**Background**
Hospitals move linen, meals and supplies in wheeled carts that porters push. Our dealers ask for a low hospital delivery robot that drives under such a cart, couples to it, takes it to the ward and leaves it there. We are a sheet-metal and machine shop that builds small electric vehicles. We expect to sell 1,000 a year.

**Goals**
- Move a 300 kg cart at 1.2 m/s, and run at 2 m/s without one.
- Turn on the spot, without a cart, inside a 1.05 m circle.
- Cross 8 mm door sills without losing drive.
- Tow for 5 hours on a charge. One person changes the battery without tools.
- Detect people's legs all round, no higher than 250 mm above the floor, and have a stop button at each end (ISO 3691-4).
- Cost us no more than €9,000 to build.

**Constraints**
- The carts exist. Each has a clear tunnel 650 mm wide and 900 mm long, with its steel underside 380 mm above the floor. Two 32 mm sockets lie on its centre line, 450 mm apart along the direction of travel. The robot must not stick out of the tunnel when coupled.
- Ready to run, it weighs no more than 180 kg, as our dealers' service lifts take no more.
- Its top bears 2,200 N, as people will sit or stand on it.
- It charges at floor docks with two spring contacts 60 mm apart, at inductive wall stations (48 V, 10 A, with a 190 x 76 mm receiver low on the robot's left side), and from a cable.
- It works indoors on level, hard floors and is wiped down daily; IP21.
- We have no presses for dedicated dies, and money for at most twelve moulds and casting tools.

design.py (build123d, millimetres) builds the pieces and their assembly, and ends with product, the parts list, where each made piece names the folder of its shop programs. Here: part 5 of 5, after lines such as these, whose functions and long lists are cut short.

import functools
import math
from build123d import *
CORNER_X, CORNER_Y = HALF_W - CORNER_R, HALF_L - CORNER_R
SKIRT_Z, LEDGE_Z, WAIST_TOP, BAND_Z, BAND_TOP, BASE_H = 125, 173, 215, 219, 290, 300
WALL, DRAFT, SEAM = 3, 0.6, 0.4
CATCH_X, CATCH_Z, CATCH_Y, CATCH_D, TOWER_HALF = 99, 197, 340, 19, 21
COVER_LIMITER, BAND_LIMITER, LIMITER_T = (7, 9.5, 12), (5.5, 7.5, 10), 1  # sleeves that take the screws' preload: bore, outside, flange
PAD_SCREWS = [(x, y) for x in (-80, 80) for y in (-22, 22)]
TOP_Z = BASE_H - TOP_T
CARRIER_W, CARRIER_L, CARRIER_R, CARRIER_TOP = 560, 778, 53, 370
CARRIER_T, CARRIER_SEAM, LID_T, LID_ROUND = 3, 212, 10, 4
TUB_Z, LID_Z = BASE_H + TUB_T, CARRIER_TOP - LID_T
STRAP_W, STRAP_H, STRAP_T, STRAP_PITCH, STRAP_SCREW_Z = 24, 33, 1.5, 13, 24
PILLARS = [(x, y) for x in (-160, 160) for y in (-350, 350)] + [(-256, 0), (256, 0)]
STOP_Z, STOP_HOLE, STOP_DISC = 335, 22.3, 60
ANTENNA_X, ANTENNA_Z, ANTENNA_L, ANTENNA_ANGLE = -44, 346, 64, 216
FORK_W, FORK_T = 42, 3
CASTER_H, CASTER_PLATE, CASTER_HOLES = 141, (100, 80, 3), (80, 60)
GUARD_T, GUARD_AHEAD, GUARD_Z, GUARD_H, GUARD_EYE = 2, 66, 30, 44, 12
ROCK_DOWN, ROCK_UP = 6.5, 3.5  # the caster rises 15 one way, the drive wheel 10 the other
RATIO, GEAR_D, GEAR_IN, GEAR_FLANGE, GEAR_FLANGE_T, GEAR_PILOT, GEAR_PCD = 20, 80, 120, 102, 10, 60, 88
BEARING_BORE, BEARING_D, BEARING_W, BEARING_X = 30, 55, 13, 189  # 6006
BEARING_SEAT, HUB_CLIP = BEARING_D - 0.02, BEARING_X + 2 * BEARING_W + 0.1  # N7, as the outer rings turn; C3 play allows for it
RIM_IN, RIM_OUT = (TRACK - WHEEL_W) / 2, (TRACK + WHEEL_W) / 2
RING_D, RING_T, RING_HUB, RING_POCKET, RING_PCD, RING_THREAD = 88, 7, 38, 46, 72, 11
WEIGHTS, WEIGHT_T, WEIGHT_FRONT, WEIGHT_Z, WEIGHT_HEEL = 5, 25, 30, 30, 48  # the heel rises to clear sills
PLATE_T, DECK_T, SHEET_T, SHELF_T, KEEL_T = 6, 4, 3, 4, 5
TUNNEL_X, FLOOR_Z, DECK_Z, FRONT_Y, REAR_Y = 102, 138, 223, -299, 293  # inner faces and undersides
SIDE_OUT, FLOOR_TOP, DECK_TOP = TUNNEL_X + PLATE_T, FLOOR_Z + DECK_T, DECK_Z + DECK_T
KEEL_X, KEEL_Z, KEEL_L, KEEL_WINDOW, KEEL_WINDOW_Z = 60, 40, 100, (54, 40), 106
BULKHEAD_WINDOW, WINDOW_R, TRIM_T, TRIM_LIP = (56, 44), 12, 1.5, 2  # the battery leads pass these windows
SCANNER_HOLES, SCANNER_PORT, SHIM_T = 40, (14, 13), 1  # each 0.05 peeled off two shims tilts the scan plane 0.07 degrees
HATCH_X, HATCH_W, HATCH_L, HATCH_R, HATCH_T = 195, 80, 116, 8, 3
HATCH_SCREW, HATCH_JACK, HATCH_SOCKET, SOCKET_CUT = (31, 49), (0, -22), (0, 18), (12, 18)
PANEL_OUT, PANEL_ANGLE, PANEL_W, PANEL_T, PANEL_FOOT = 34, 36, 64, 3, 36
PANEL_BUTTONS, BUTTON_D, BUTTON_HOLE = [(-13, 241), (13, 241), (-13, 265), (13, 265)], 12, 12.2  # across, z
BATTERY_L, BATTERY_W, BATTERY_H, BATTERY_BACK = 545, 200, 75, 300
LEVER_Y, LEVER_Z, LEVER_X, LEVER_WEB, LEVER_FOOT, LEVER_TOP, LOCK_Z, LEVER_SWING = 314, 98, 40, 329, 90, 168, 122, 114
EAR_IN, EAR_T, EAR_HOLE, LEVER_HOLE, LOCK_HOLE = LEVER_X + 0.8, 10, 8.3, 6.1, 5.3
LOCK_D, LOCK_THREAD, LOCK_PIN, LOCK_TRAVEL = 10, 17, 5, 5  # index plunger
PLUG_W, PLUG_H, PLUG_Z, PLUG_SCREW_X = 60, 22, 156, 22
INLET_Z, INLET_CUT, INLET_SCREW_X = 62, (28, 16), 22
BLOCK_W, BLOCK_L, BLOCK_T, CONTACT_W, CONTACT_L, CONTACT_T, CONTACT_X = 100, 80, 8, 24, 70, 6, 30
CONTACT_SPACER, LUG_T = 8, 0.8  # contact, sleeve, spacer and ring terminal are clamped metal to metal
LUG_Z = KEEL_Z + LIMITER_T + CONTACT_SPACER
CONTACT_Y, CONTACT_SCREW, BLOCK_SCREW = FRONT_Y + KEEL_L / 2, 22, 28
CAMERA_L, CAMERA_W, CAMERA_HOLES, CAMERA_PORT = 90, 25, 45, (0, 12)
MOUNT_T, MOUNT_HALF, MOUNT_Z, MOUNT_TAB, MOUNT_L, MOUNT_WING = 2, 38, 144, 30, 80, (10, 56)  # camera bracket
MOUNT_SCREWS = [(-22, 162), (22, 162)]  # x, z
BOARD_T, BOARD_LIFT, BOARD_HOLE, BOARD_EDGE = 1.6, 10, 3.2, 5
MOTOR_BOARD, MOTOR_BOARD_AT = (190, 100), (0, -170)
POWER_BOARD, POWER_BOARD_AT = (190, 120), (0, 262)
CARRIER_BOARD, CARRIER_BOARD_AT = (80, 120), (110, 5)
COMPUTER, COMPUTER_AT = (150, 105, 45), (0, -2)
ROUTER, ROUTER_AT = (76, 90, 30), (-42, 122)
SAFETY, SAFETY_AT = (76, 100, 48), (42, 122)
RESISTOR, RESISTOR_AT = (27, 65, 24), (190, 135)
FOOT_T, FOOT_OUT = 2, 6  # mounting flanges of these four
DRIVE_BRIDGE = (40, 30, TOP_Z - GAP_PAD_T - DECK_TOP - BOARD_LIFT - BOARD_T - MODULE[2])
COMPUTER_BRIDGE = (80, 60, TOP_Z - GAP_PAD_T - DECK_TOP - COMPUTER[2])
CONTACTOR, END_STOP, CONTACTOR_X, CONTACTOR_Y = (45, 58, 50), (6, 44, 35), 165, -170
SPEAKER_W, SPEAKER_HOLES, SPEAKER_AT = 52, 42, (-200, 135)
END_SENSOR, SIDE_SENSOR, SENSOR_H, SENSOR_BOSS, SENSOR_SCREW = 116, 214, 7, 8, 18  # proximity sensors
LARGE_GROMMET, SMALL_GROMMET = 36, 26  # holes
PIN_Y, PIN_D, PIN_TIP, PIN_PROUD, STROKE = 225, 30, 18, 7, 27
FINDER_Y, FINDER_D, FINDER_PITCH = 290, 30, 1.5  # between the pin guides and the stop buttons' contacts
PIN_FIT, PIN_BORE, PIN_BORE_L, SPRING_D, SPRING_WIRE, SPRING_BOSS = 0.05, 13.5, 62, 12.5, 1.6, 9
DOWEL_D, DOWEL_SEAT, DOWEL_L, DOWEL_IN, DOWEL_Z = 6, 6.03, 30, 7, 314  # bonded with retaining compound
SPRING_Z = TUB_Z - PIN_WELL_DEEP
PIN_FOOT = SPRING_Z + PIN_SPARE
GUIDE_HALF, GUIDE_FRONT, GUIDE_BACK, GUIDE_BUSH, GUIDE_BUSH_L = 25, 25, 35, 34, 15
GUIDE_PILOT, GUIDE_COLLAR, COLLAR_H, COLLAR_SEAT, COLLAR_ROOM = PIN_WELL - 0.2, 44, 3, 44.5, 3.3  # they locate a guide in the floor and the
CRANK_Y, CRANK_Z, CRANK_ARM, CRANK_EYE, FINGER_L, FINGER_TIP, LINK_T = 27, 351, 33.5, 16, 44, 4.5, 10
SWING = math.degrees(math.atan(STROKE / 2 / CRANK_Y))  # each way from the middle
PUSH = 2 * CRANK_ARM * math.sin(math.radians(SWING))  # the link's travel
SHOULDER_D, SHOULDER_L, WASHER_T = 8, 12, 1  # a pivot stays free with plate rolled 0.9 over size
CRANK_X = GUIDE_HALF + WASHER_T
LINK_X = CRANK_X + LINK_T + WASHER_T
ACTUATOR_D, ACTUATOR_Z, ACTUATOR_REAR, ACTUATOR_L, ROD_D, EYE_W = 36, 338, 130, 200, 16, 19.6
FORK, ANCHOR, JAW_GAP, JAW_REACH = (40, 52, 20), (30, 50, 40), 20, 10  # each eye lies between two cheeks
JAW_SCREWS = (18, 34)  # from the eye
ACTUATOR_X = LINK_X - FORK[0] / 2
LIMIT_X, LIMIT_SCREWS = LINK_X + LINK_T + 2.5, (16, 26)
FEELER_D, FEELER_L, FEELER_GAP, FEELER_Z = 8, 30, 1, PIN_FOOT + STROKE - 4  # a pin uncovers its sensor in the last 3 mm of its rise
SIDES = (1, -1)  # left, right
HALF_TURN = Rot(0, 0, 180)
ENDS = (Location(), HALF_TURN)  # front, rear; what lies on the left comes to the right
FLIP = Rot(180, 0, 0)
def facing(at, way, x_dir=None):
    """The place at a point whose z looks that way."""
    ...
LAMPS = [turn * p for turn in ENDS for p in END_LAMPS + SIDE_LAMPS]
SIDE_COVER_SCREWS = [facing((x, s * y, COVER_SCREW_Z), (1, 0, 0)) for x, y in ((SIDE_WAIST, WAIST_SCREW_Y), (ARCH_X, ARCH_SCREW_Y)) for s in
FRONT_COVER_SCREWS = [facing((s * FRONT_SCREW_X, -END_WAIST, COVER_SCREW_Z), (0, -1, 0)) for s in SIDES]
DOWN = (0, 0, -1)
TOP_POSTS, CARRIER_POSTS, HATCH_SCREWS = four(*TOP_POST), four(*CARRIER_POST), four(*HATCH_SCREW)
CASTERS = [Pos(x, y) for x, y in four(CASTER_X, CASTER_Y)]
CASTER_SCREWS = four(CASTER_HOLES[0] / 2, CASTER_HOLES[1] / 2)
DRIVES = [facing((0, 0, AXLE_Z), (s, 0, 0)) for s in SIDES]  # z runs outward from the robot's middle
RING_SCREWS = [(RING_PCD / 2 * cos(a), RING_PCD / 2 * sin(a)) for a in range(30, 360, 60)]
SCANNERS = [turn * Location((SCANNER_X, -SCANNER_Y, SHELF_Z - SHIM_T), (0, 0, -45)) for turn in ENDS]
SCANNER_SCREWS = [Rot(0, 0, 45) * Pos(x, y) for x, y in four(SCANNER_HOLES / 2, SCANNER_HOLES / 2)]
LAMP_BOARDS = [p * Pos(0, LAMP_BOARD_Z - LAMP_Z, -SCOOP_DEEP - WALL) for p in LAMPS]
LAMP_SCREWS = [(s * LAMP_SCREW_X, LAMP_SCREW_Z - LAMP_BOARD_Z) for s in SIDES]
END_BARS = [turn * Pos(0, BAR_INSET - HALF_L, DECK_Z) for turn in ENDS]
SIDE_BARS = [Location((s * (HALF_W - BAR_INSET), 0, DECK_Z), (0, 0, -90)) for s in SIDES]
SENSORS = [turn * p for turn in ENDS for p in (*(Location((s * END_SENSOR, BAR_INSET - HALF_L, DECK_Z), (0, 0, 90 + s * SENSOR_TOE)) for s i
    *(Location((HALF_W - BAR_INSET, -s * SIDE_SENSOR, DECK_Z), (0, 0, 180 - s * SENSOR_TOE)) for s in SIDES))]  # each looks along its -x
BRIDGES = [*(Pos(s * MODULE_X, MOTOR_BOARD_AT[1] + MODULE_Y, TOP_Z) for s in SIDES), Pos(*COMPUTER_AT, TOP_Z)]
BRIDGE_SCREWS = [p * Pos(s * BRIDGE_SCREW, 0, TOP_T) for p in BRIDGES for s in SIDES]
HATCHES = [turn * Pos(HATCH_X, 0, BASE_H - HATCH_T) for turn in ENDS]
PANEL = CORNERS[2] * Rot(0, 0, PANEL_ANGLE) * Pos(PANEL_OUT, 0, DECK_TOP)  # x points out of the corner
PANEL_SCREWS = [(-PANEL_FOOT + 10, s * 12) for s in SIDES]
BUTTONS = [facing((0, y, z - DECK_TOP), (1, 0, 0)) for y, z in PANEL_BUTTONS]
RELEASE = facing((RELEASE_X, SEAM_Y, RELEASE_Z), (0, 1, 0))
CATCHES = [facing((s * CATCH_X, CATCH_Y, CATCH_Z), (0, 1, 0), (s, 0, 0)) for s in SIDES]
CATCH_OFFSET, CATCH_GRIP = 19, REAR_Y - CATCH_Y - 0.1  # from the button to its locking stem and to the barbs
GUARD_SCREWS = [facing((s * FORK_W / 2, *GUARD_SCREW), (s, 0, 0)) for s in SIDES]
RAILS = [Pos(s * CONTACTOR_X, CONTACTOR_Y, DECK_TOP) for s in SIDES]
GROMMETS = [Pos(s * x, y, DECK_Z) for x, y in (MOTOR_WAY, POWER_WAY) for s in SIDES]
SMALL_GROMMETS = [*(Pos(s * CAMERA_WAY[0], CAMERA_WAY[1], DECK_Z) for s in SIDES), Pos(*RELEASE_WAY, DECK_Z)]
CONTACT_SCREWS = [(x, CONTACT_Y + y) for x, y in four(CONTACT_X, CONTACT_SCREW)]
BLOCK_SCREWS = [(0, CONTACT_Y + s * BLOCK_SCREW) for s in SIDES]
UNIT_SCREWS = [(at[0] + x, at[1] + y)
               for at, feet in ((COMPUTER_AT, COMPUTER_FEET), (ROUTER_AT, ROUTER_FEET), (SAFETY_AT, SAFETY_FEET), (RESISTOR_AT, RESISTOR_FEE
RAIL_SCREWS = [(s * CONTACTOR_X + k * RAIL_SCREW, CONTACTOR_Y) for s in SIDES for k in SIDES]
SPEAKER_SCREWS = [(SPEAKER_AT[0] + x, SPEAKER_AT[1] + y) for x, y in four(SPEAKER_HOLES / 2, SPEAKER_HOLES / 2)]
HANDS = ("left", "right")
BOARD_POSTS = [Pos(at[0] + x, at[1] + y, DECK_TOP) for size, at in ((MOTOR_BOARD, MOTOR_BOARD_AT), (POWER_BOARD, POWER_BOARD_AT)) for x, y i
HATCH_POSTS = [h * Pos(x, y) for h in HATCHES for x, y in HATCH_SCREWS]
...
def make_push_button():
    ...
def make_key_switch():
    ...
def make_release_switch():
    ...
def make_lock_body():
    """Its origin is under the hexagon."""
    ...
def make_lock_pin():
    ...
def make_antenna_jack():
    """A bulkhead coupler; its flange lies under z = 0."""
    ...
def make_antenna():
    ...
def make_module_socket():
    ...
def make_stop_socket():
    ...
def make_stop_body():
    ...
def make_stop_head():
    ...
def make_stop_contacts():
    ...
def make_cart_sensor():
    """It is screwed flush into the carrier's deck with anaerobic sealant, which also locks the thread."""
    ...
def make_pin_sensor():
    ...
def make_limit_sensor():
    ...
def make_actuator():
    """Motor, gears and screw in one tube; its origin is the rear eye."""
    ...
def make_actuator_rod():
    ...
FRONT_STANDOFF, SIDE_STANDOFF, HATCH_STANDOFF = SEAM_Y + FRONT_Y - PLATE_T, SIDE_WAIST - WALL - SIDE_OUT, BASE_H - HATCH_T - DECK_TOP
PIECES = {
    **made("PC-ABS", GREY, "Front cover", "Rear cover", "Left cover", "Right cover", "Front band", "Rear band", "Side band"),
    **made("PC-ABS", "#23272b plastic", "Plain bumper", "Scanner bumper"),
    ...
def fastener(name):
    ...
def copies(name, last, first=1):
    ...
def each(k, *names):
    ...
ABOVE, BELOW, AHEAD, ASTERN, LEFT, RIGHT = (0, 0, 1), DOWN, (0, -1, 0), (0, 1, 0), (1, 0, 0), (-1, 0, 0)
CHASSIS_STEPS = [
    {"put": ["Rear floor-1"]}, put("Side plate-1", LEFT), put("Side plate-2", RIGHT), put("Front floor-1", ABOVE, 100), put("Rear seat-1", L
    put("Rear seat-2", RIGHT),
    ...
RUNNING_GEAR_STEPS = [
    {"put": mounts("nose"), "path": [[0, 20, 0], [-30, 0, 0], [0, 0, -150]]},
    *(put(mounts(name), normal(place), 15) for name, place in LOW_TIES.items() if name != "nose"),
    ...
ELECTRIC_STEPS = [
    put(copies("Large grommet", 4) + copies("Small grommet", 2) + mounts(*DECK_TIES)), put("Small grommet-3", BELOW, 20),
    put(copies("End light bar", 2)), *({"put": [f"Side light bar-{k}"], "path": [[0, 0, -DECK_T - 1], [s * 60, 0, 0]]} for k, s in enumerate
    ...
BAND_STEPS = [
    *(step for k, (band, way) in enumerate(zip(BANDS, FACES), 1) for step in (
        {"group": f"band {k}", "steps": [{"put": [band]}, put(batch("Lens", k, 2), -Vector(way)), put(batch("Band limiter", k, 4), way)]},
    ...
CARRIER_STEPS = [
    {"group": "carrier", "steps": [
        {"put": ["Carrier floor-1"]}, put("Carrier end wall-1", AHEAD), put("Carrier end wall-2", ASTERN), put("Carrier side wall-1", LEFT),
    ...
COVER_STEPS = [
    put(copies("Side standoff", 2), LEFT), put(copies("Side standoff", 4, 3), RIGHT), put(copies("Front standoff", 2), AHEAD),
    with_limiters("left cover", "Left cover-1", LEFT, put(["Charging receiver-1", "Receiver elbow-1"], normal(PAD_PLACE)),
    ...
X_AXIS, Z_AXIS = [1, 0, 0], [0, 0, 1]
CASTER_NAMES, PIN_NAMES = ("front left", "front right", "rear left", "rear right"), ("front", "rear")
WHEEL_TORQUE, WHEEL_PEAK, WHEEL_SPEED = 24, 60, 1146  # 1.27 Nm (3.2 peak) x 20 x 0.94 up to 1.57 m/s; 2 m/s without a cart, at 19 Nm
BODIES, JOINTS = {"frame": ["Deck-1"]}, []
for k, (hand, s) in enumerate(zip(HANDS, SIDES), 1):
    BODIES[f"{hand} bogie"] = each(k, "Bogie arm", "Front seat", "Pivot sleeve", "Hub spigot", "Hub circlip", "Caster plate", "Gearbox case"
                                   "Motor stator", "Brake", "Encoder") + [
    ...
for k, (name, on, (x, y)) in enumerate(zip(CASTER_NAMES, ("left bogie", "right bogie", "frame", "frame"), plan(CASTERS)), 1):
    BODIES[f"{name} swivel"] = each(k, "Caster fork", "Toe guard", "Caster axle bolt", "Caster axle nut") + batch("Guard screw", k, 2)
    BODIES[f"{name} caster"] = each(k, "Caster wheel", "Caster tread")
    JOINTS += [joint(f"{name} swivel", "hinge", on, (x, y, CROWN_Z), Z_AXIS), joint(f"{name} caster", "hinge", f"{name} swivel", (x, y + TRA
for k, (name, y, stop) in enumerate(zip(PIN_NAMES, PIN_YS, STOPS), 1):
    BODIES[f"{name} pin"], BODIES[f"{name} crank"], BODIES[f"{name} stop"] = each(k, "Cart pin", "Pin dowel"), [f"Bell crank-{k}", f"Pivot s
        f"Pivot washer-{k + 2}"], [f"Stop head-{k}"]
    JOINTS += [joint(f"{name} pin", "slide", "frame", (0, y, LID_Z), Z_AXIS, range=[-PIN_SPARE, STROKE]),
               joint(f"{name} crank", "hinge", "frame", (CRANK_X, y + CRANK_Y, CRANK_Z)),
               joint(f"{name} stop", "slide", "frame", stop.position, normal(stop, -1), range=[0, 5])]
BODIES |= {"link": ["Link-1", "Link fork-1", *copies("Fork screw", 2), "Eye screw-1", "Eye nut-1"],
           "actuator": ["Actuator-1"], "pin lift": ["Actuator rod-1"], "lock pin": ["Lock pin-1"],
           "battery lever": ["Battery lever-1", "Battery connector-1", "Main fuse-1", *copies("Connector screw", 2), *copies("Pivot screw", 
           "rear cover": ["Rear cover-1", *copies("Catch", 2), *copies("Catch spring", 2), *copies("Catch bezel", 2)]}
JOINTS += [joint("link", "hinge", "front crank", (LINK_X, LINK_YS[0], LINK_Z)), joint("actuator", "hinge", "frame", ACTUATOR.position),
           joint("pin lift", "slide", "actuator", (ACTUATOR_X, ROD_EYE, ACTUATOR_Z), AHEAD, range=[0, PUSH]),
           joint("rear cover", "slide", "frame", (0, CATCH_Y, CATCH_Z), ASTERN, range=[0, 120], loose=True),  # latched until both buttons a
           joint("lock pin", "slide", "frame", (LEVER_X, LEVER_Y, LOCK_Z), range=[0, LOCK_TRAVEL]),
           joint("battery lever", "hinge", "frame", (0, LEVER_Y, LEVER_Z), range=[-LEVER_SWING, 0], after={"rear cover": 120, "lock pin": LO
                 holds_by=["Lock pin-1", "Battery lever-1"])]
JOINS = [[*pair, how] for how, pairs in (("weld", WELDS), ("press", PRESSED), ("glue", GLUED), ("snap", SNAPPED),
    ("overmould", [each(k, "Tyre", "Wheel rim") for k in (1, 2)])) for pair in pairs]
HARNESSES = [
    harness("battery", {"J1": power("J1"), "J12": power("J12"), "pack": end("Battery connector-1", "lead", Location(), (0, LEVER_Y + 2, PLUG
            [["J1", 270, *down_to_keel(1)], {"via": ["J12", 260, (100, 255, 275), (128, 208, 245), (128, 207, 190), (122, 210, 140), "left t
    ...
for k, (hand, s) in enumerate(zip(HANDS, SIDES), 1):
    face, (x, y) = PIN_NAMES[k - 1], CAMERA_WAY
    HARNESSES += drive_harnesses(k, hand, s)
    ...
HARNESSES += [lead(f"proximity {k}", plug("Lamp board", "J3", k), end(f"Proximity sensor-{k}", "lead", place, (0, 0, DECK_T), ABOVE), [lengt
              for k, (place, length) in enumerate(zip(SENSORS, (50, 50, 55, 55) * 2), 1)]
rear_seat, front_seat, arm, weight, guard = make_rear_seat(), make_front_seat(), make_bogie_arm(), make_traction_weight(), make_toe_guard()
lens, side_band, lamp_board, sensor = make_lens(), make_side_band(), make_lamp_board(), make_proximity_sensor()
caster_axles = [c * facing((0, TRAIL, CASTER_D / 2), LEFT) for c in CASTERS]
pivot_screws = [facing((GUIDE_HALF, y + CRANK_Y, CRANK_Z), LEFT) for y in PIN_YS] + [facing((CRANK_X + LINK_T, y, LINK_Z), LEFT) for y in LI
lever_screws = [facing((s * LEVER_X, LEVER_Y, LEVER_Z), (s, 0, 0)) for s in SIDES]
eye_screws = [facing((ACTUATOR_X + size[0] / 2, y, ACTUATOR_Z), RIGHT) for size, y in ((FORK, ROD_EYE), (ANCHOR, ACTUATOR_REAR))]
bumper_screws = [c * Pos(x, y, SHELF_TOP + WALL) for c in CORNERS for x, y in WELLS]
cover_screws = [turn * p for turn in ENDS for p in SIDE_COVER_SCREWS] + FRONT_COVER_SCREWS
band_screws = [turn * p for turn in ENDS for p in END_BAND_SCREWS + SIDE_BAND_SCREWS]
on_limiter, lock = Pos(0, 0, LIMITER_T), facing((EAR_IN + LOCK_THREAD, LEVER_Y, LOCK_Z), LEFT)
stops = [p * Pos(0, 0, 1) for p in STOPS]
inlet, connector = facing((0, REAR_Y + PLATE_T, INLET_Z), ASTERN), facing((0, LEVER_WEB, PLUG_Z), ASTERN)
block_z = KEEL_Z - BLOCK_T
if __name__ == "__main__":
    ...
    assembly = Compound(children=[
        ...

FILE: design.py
        *[p * Pos(0, 0, HUB_CLIP) * circlip(BEARING_BORE) for p in DRIVES],  # Hub circlip
        *[p * make_wheel_rim() for p in DRIVES],  # Wheel rim
        *[p * make_tyre() for p in DRIVES],  # Tyre
        *[p * make_drive_ring() for p in DRIVES],  # Drive ring
        *[p * Pos(x, y, RIM_OUT + RING_T) * fastener("Ring screw") for p in DRIVES for x, y in RING_SCREWS],  # Ring screw
        *[c * make_caster_plate() for c in CASTERS],  # Caster plate
        *[c * make_caster_fork() for c in CASTERS],  # Caster fork
        *[p * make_caster_wheel() for p in caster_axles],  # Caster wheel
        *[p * make_caster_tread() for p in caster_axles],  # Caster tread
        *[c * guard for c in CASTERS],  # Toe guard
        *[c * p * Pos(0, 0, GUARD_T) * fastener("Guard screw") for c in CASTERS for p in GUARD_SCREWS],  # Guard screw
        *[p * Pos(0, 0, FORK_W / 2 + GUARD_T) * fastener("Caster axle bolt") for p in caster_axles],  # Caster axle bolt
        *[p * FLIP * Pos(0, 0, FORK_W / 2 + GUARD_T) * nut(8, 13, 8) for p in caster_axles],  # Caster axle nut
        *[c * facing((x, y, CASTER_H - CASTER_PLATE[2]), DOWN) * fastener("Caster screw") for c in CASTERS for x, y in CASTER_SCREWS],  # Caster screw
        Pos(0, BATTERY_BACK, FLOOR_TOP) * make_battery(),  # Battery-1
        Pos(0, LEVER_Y, LEVER_Z) * make_battery_lever(),  # Battery lever-1
        connector * make_battery_connector(),  # Battery connector-1
        Pos(0, LEVER_Y, PLUG_Z + PLUG_H / 2) * make_main_fuse(),  # Main fuse-1
        *[connector * Pos(s * PLUG_SCREW_X, 0, SHEET_T) * fastener("Connector screw") for s in SIDES],  # Connector screw
        lock * make_lock_body(),  # Lock body-1
        lock * make_lock_pin(),  # Lock pin-1
        lock * Pos(0, 0, EAR_T - LOCK_THREAD) * nut(LOCK_D, 16, 5),  # Lock nut-1
        *[p * Pos(0, 0, -SHEET_T) * FLIP * lock_nut(6) for p in lever_screws],  # Lever nut
        inlet * make_charging_socket(),  # Charging socket-1
        *[inlet * Pos(s * INLET_SCREW_X, 0, 3) * fastener("Socket screw") for s in SIDES],  # Socket screw
        Pos(0, CONTACT_Y, block_z) * make_contact_block(),  # Contact block-1
        *[Pos(x, y, KEEL_Z) * limiter(BAND_LIMITER, BLOCK_T) for x, y in CONTACT_SCREWS],  # Contact sleeve
        *[facing((x, y, block_z), DOWN) * limiter(BAND_LIMITER, BLOCK_T) for x, y in BLOCK_SCREWS],  # Contact sleeve
        *[facing((x, y, block_z), DOWN) * on_limiter * fastener("Block screw") for x, y in BLOCK_SCREWS],  # Block screw
        *[facing((s * CONTACT_X, CONTACT_Y, block_z), DOWN) * make_charging_contact() for s in SIDES],  # Charging contact
        *[facing((x, y, block_z - CONTACT_T), DOWN) * fastener("Contact screw") for x, y in CONTACT_SCREWS],  # Contact screw
        *[Pos(x, y, LUG_Z - CONTACT_SPACER) * ring(5.3, 10, CONTACT_SPACER) for x, y in CONTACT_SCREWS],  # Contact spacer
        *[Pos(x, y, LUG_Z + lug) * lock_nut(5) for (x, y), lug in zip(CONTACT_SCREWS, (LUG_T, LUG_T, 0, 0))],  # Contact nut
        Pos(*POWER_BOARD_AT, DECK_TOP + BOARD_LIFT) * make_power_board(),  # Power board-1
        Pos(*MOTOR_BOARD_AT, DECK_TOP + BOARD_LIFT) * make_motor_board(),  # Motor board-1
        *[p * standoff(3, BOARD_LIFT) for p in BOARD_POSTS + CARRIER_BOARD_POSTS],  # Board standoff
        *[p * Pos(0, 0, BOARD_LIFT + BOARD_T) * fastener("Board screw") for p in BOARD_POSTS],  # Board screw
        Pos(*COMPUTER_AT, DECK_TOP) * make_computer(),  # Computer-1
        Pos(*ROUTER_AT, DECK_TOP) * make_router(),  # Router-1
        Pos(*SAFETY_AT, DECK_TOP) * make_safety_controller(),  # Safety controller-1
        Pos(*RESISTOR_AT, DECK_TOP) * make_braking_resistor(),  # Braking resistor-1
        *[Pos(x, y, DECK_TOP + FOOT_T) * fastener("Unit screw") for x, y in UNIT_SCREWS],  # Unit screw
        *[p * make_mounting_rail() for p in RAILS],  # Mounting rail
        *[Pos(x, y, DECK_TOP + 1) * fastener("Rail screw") for x, y in RAIL_SCREWS],  # Rail screw
        *[p * make_contactor() for p in RAILS],  # Contactor
        *[p * Pos(s * (CONTACTOR[0] + END_STOP[0]) / 2, 0) * make_end_stop() for p in RAILS for s in SIDES],  # End stop
        Pos(*SPEAKER_AT, DECK_TOP) * make_loudspeaker(),  # Loudspeaker-1
        *[Pos(x, y, DECK_TOP + FOOT_T) * fastener("Speaker screw") for x, y in SPEAKER_SCREWS],  # Speaker screw
        *[p * make_scanner() for p in SCANNERS],  # Scanner
        *[p * hole * ring(5.3, 15, SHIM_T) for p in SCANNERS for hole in SCANNER_SCREWS],  # Scanner shim
        *[p * hole * Pos(0, 0, SHIM_T + SHELF_T) * fastener("Scanner screw") for p in SCANNERS for hole in SCANNER_SCREWS],  # Scanner screw
        make_camera_bracket(),  # Camera bracket-1
        *[facing((x, MOUNT_BASE.origin.Y - MOUNT_T, z), AHEAD) * fastener("Bracket screw") for x, z in MOUNT_SCREWS],  # Bracket screw
        *[p * make_camera() for p in CAMERAS],  # Camera
        *[p * Pos(s * CAMERA_HOLES / 2, 0, -MOUNT_T) * FLIP * fastener("Camera screw") for p in CAMERAS for s in SIDES],  # Camera screw
        *[p * sensor for p in SENSORS],  # Proximity sensor
        *[p * Pos(SENSOR_SCREW, 0, DECK_T) * fastener("Sensor screw") for p in SENSORS],  # Sensor screw
        *[p * make_end_light_bar() for p in END_BARS],  # End light bar
        *[p * make_side_light_bar() for p in SIDE_BARS],  # Side light bar
        *[p * lamp_board for p in LAMP_BOARDS],  # Lamp board
        *[p * Pos(x, y, BOARD_T) * fastener("Lamp screw") for p in LAMP_BOARDS for x, y in LAMP_SCREWS],  # Lamp screw
        *[p * grommet(LARGE_GROMMET) for p in GROMMETS],  # Large grommet
        *[p * grommet(SMALL_GROMMET) for p in SMALL_GROMMETS],  # Small grommet
        *[facing((s * (KEEL_X - KEEL_T), REAR_Y - KEEL_L / 2, KEEL_WINDOW_Z), (s, 0, 0)) * edge_trim(KEEL_WINDOW, KEEL_T) for s in SIDES],  # Keel grommet
        facing((0, REAR_Y, KEEL_WINDOW_Z), ASTERN) * edge_trim(BULKHEAD_WINDOW, PLATE_T),  # Bulkhead grommet-1
        *[p * make_tie_mount() for p in TIE_MOUNTS.values()],  # Tie mount
        PANEL * make_control_panel(),  # Control panel-1
        *[PANEL * Pos(x, y, -DECK_T) * FLIP * fastener("Panel screw") for x, y in PANEL_SCREWS],  # Panel screw
        PANEL * BUTTONS[0] * make_key_switch(),  # Key switch-1
        *[PANEL * p * make_push_button() for p in BUTTONS[1:]],  # Push button
        *[PANEL * p * Pos(0, 0, -PANEL_T) * FLIP * nut(BUTTON_D, 14, 3) for p in BUTTONS],  # Button nut
        RELEASE * make_release_switch(),  # Release switch-1
        *[p * Pos(0, 0, -SHEET_T) * FLIP * ring(22, 29, 6) for p in (RELEASE, *STOPS)],  # Panel nut
        *[p * Pos(0, 0, -HATCH_STANDOFF) * standoff(3, HATCH_STANDOFF) for p in HATCH_POSTS],  # Compartment standoff
        *[p * make_compartment_cover() for p in HATCHES],  # Compartment cover
        *[p * Pos(0, 0, HATCH_T) * fastener("Compartment screw") for p in HATCH_POSTS],  # Compartment screw
        HATCHES[0] * Pos(*HATCH_SOCKET) * make_module_socket(),  # Module socket-1
        HATCHES[1] * Pos(*HATCH_SOCKET) * make_stop_socket(),  # Stop socket-1
        *[p * make_antenna_jack() for p in JACKS],  # Antenna jack
        *[p * Pos(0, 0, HATCH_T) * nut(6.35, 8, 2) for p in JACKS],  # Jack nut
        make_front_band(),  # Front band-1
        HALF_TURN * make_rear_band(),  # Rear band-1
        *[turn * side_band for turn in ENDS],  # Side band
        *[p * lens for p in LAMPS],  # Lens
        *[p * limiter(BAND_LIMITER) for p in band_screws],  # Band limiter
        *[p * on_limiter * fastener("Band screw") for p in band_screws],  # Band screw
        *[turn * Pos(CORNER_X, CORNER_Y) * make_plain_bumper() for turn in ENDS],  # Plain bumper
        *[turn * Pos(CORNER_X, -CORNER_Y) * make_scanner_bumper() for turn in ENDS],  # Scanner bumper
        *[p * on_limiter * fastener("Bumper screw") for p in bumper_screws],  # Bumper screw
        Pos(0, 0, TOP_Z) * make_top_plate(),  # Top plate-1
        *[Pos(x, y, BASE_H) * fastener("Top plate screw") for x, y in TOP_POSTS],  # Top plate screw
        *[p * make_drive_bridge() for p in BRIDGES[:2]],  # Drive bridge
        *[p * gap_pad(DRIVE_BRIDGE) for p in BRIDGES[:2]],  # Drive gap pad
        BRIDGES[2] * make_computer_bridge(),  # Computer bridge-1
        BRIDGES[2] * gap_pad(COMPUTER_BRIDGE),  # Computer gap pad-1
        *[p * fastener("Bridge screw") for p in BRIDGE_SCREWS],  # Bridge screw
        make_front_cover(),  # Front cover-1
        HALF_TURN * make_rear_cover(),  # Rear cover-1
        make_left_cover(),  # Left cover-1
        HALF_TURN * make_right_cover(),  # Right cover-1
        *[turn * p * Pos(0, 0, -WALL - SIDE_STANDOFF) * standoff(6, SIDE_STANDOFF) for turn in ENDS for p in SIDE_COVER_SCREWS[:2]],  # Side standoff
        *[p * Pos(0, 0, -WALL - FRONT_STANDOFF) * standoff(6, FRONT_STANDOFF) for p in FRONT_COVER_SCREWS],  # Front standoff
        *[p * on_limiter * fastener("Cover screw") for p in cover_screws],  # Cover screw
        *[p * limiter(COVER_LIMITER) for p in bumper_screws + cover_screws],  # Limiter
        *[p * make_catch() for p in CATCHES],  # Catch
        *[p * Pos(CATCH_OFFSET, 0, CATCH_GRIP) * make_catch_spring() for p in CATCHES],  # Catch spring
        *[p * ring(CATCH_D, 27, 3.5) for p in CATCHES],  # Catch bezel
        PAD_PLACE * make_charging_receiver(),  # Charging receiver-1
        PAD_PLACE * make_receiver_elbow(),  # Receiver elbow-1
        *[PAD_PLACE * Pos(x, y, -WALL) * FLIP * fastener("Connector screw") for x, y in PAD_SCREWS],  # Connector screw
        Pos(0, 0, BASE_H) * make_carrier_floor(),  # Carrier floor-1
        *[turn * make_carrier_end_wall() for turn in ENDS],  # Carrier end wall
        *[turn * facing((CARRIER_W / 2 - CARRIER_T, 0, BASE_H), LEFT) * make_carrier_side_wall() for turn in ENDS],  # Carrier side wall
        *[p * make_seam_strap() for p in STRAPS],  # Seam strap
        *[p * Pos(x, y, STRAP_T) * fastener("Strap screw") for p in STRAPS for x, y in STRAP_SCREWS],  # Strap screw
        *[Pos(x, y, TUB_Z) * fastener("Carrier bolt") for x, y in CARRIER_POSTS],  # Carrier bolt
        *[Pos(x, y, TUB_Z) * make_pillar() for x, y in PILLARS],  # Pillar
        *[facing((x, y, BASE_H), DOWN) * fastener("Pillar screw") for x, y in PILLARS],  # Pillar screw
        Pos(0, 0, LID_Z) * make_carrier_deck(),  # Carrier deck-1
        *[Pos(x, y, CARRIER_TOP) * fastener("Deck screw") for x, y in PILLARS],  # Deck screw
        *[Pos(0, y, TUB_Z) * make_pin_guide() for y in PIN_YS],  # Pin guide
        Pos(ACTUATOR.position) * make_actuator_anchor(),  # Actuator anchor-1
        *[facing((x, y, BASE_H), DOWN) * fastener("Guide screw") for x, y in BLOCK_FEET],  # Guide screw
        *[Pos(0, y, LID_Z + COLLAR_H - GUIDE_BUSH_L) * ring(PIN_D, GUIDE_BUSH, GUIDE_BUSH_L) for y in PIN_YS],  # Guide bush
        *[Pos(0, y, LID_Z + COLLAR_H) * make_wiper() for y in PIN_YS],  # Wiper
        *[Pos(0, y, PIN_FOOT) * make_cart_pin() for y in PIN_YS],  # Cart pin
        *[facing((DOWEL_IN, y, DOWEL_Z), LEFT) * make_dowel() for y in PIN_YS],  # Pin dowel
        *[Pos(0, y, SPRING_Z) * make_pin_spring() for y in PIN_YS],  # Pin spring
        *[facing((CRANK_X, y + CRANK_Y, CRANK_Z), LEFT) * Rot(0, 0, SWING) * make_bell_crank() for y in PIN_YS],  # Bell crank

        facing((LINK_X, 0, LINK_Z), LEFT) * make_link(),  # Link-1
        Location((ACTUATOR_X, ROD_EYE, ACTUATOR_Z), (0, 0, 180)) * make_link_fork(),  # Link fork-1
        *[facing((LINK_X + LINK_T, ROD_EYE - y, ACTUATOR_Z), LEFT) * fastener("Fork screw") for y in JAW_SCREWS],  # Fork screw
        *[p * ring(SHOULDER_D + 0.1, 14, WASHER_T) for p in pivot_screws],  # Pivot washer
        *[p * shoulder_screw(SHOULDER_L) for p in pivot_screws + lever_screws],  # Pivot screw
        ACTUATOR * make_actuator(),  # Actuator-1
        ACTUATOR * make_actuator_rod(),  # Actuator rod-1
        eye_screws[0] * shoulder_screw(FORK[0]),  # Eye screw-1
        eye_screws[1] * shoulder_screw(ANCHOR[0]),  # Anchor screw-1
        *[p * FLIP * lock_nut(6) for p in eye_screws],  # Eye nut
        LIMIT * make_limit_sensor(),  # Limit sensor-1
        *[p * make_pin_sensor() for p in FEELERS],  # Pin sensor
        *[facing((-GUIDE_HALF, y, FEELER_Z), RIGHT) * nut(FEELER_D, 13, 4) for y in PIN_YS],  # Pin sensor nut
        *[p * make_cart_sensor() for p in FINDERS],  # Cart sensor
        *[p * Pos(0, 0, -LID_T) * FLIP * nut(FINDER_D, 36, 5) for p in FINDERS],  # Cart sensor nut
        Pos(*CARRIER_BOARD_AT, TUB_Z + BOARD_LIFT) * make_carrier_board(),  # Carrier board-1
        *[p * Pos(0, 0, BOARD_LIFT + BOARD_T) * fastener("Carrier screw") for p in CARRIER_BOARD_POSTS],  # Carrier screw
        *[LIMIT * Pos(x, 0, FOOT_T) * fastener("Carrier screw") for x in LIMIT_SCREWS],  # Carrier screw
        *[p * ring(STOP_HOLE, STOP_DISC, 1) for p in STOPS],  # Stop disc
        *[p * make_stop_body() for p in stops],  # Stop body
        *[p * make_stop_head() for p in stops],  # Stop head
        *[p * make_stop_contacts() for p in stops],  # Stop contacts
        *[p * Rot(0, 0, ANTENNA_ANGLE) * make_antenna() for p in ANTENNAS],  # Antenna
    ])

    product = {
        "name": "Autonomous mobile robot with cart carrier",
        "yearly": 1000,
        "pieces": PIECES,
        "bodies": BODIES,
        "joins": JOINS,
        "joints": JOINTS,
        "stops": [*({"joint": f"{hand} bogie", "at": -ROCK_DOWN, "between": [f"Front seat-{k}", "Front plate-1"]} for k, hand in enumerate(HANDS, 1)),
                  *({"joint": f"{hand} bogie", "at": ROCK_UP, "between": [f"Traction weight-{k * WEIGHTS}", "Rear floor-1"]} for k, hand in enumerate(HANDS, 1))],
        "bends": [[clip, "Rear bulkhead-1"] for clip in copies("Catch spring", 2)],
        "loops": [{"between": ["link", "rear crank"], "at": [LINK_X, LINK_YS[1], LINK_Z], "axis": X_AXIS},
                  {"between": ["pin lift", "link"], "at": [ACTUATOR_X, ROD_EYE, ACTUATOR_Z], "axis": X_AXIS}],
        "couples": [{"follows": f"{hand} rotor", "drive": f"{hand} wheel", "ratio": RATIO, "between": each(k, "Motor rotor", "Gearbox output"), "unit": True}
                    for k, hand in enumerate(HANDS, 1)],
        "followers": [{"joint": f"{name} pin", "between": each(k, "Pin dowel", "Bell crank"), "toward": 1} for k, name in enumerate(PIN_NAMES, 1)],
        "springs": [{"copy": f"Pin spring-{k}", "from": ["frame", [0, y, SPRING_Z]], "to": [f"{name} pin", [0, y, PIN_FOOT + PIN_BORE_L]]}
                    for k, (name, y) in enumerate(zip(PIN_NAMES, PIN_YS), 1)],
        "rolls": {"along": list(AHEAD), "wheels": [*([f"{hand} wheel", f"Tyre-{k}"] for k, hand in enumerate(HANDS, 1)),
            *([f"{name} caster", f"Caster tread-{k}"] for k, name in enumerate(CASTER_NAMES, 1))]},
        "drives": [*({"joint": f"{hand} wheel", "by": each(k, "Motor stator", "Motor rotor"), "rated": WHEEL_TORQUE, "peak": WHEEL_PEAK, "speed": WHEEL_SPEED,
                      "brake": True} for k, hand in enumerate(HANDS, 1)),
                   {"joint": "pin lift", "by": ["Actuator-1", "Actuator rod-1"], "rated": 700, "peak": 700, "speed": 15, "brake": True}],  # its screw locks itself
        "tools": [{"on": "Carrier deck-1", "at": [0, 0, CARRIER_TOP], "payload_kg": 300}],  # the cart is towed on its own casters
        "carries": [{"on": copies("Cart pin", 2), "newtons": 1200, "way": list(ASTERN)}, {"on": ["Carrier deck-1"], "newtons": 2200}],
        "harnesses": HARNESSES,
        "order": CHASSIS_STEPS + RUNNING_GEAR_STEPS + ELECTRIC_STEPS + BAND_STEPS + CARRIER_STEPS + COVER_STEPS,
        "show": [{"light": True, "seconds": 0.2}, {"move": {"roll": 300}, "seconds": 0.8}, {"move": {"pin lift": PUSH}, "seconds": 2},
                 {"move": {"roll": 750}, "seconds": 1.2}, {"move": {"pin lift": 0}, "seconds": 2},
                 {"move": {"roll": 450, **{f"{name} swivel": 180 for name in CASTER_NAMES}}, "seconds": 1.2}],
        "spec": {"size": [580, 800, CARRIER_TOP + PIN_PROUD], "grams": 160000, "volts": 48, "watts": 900, "ip": 21},
    }
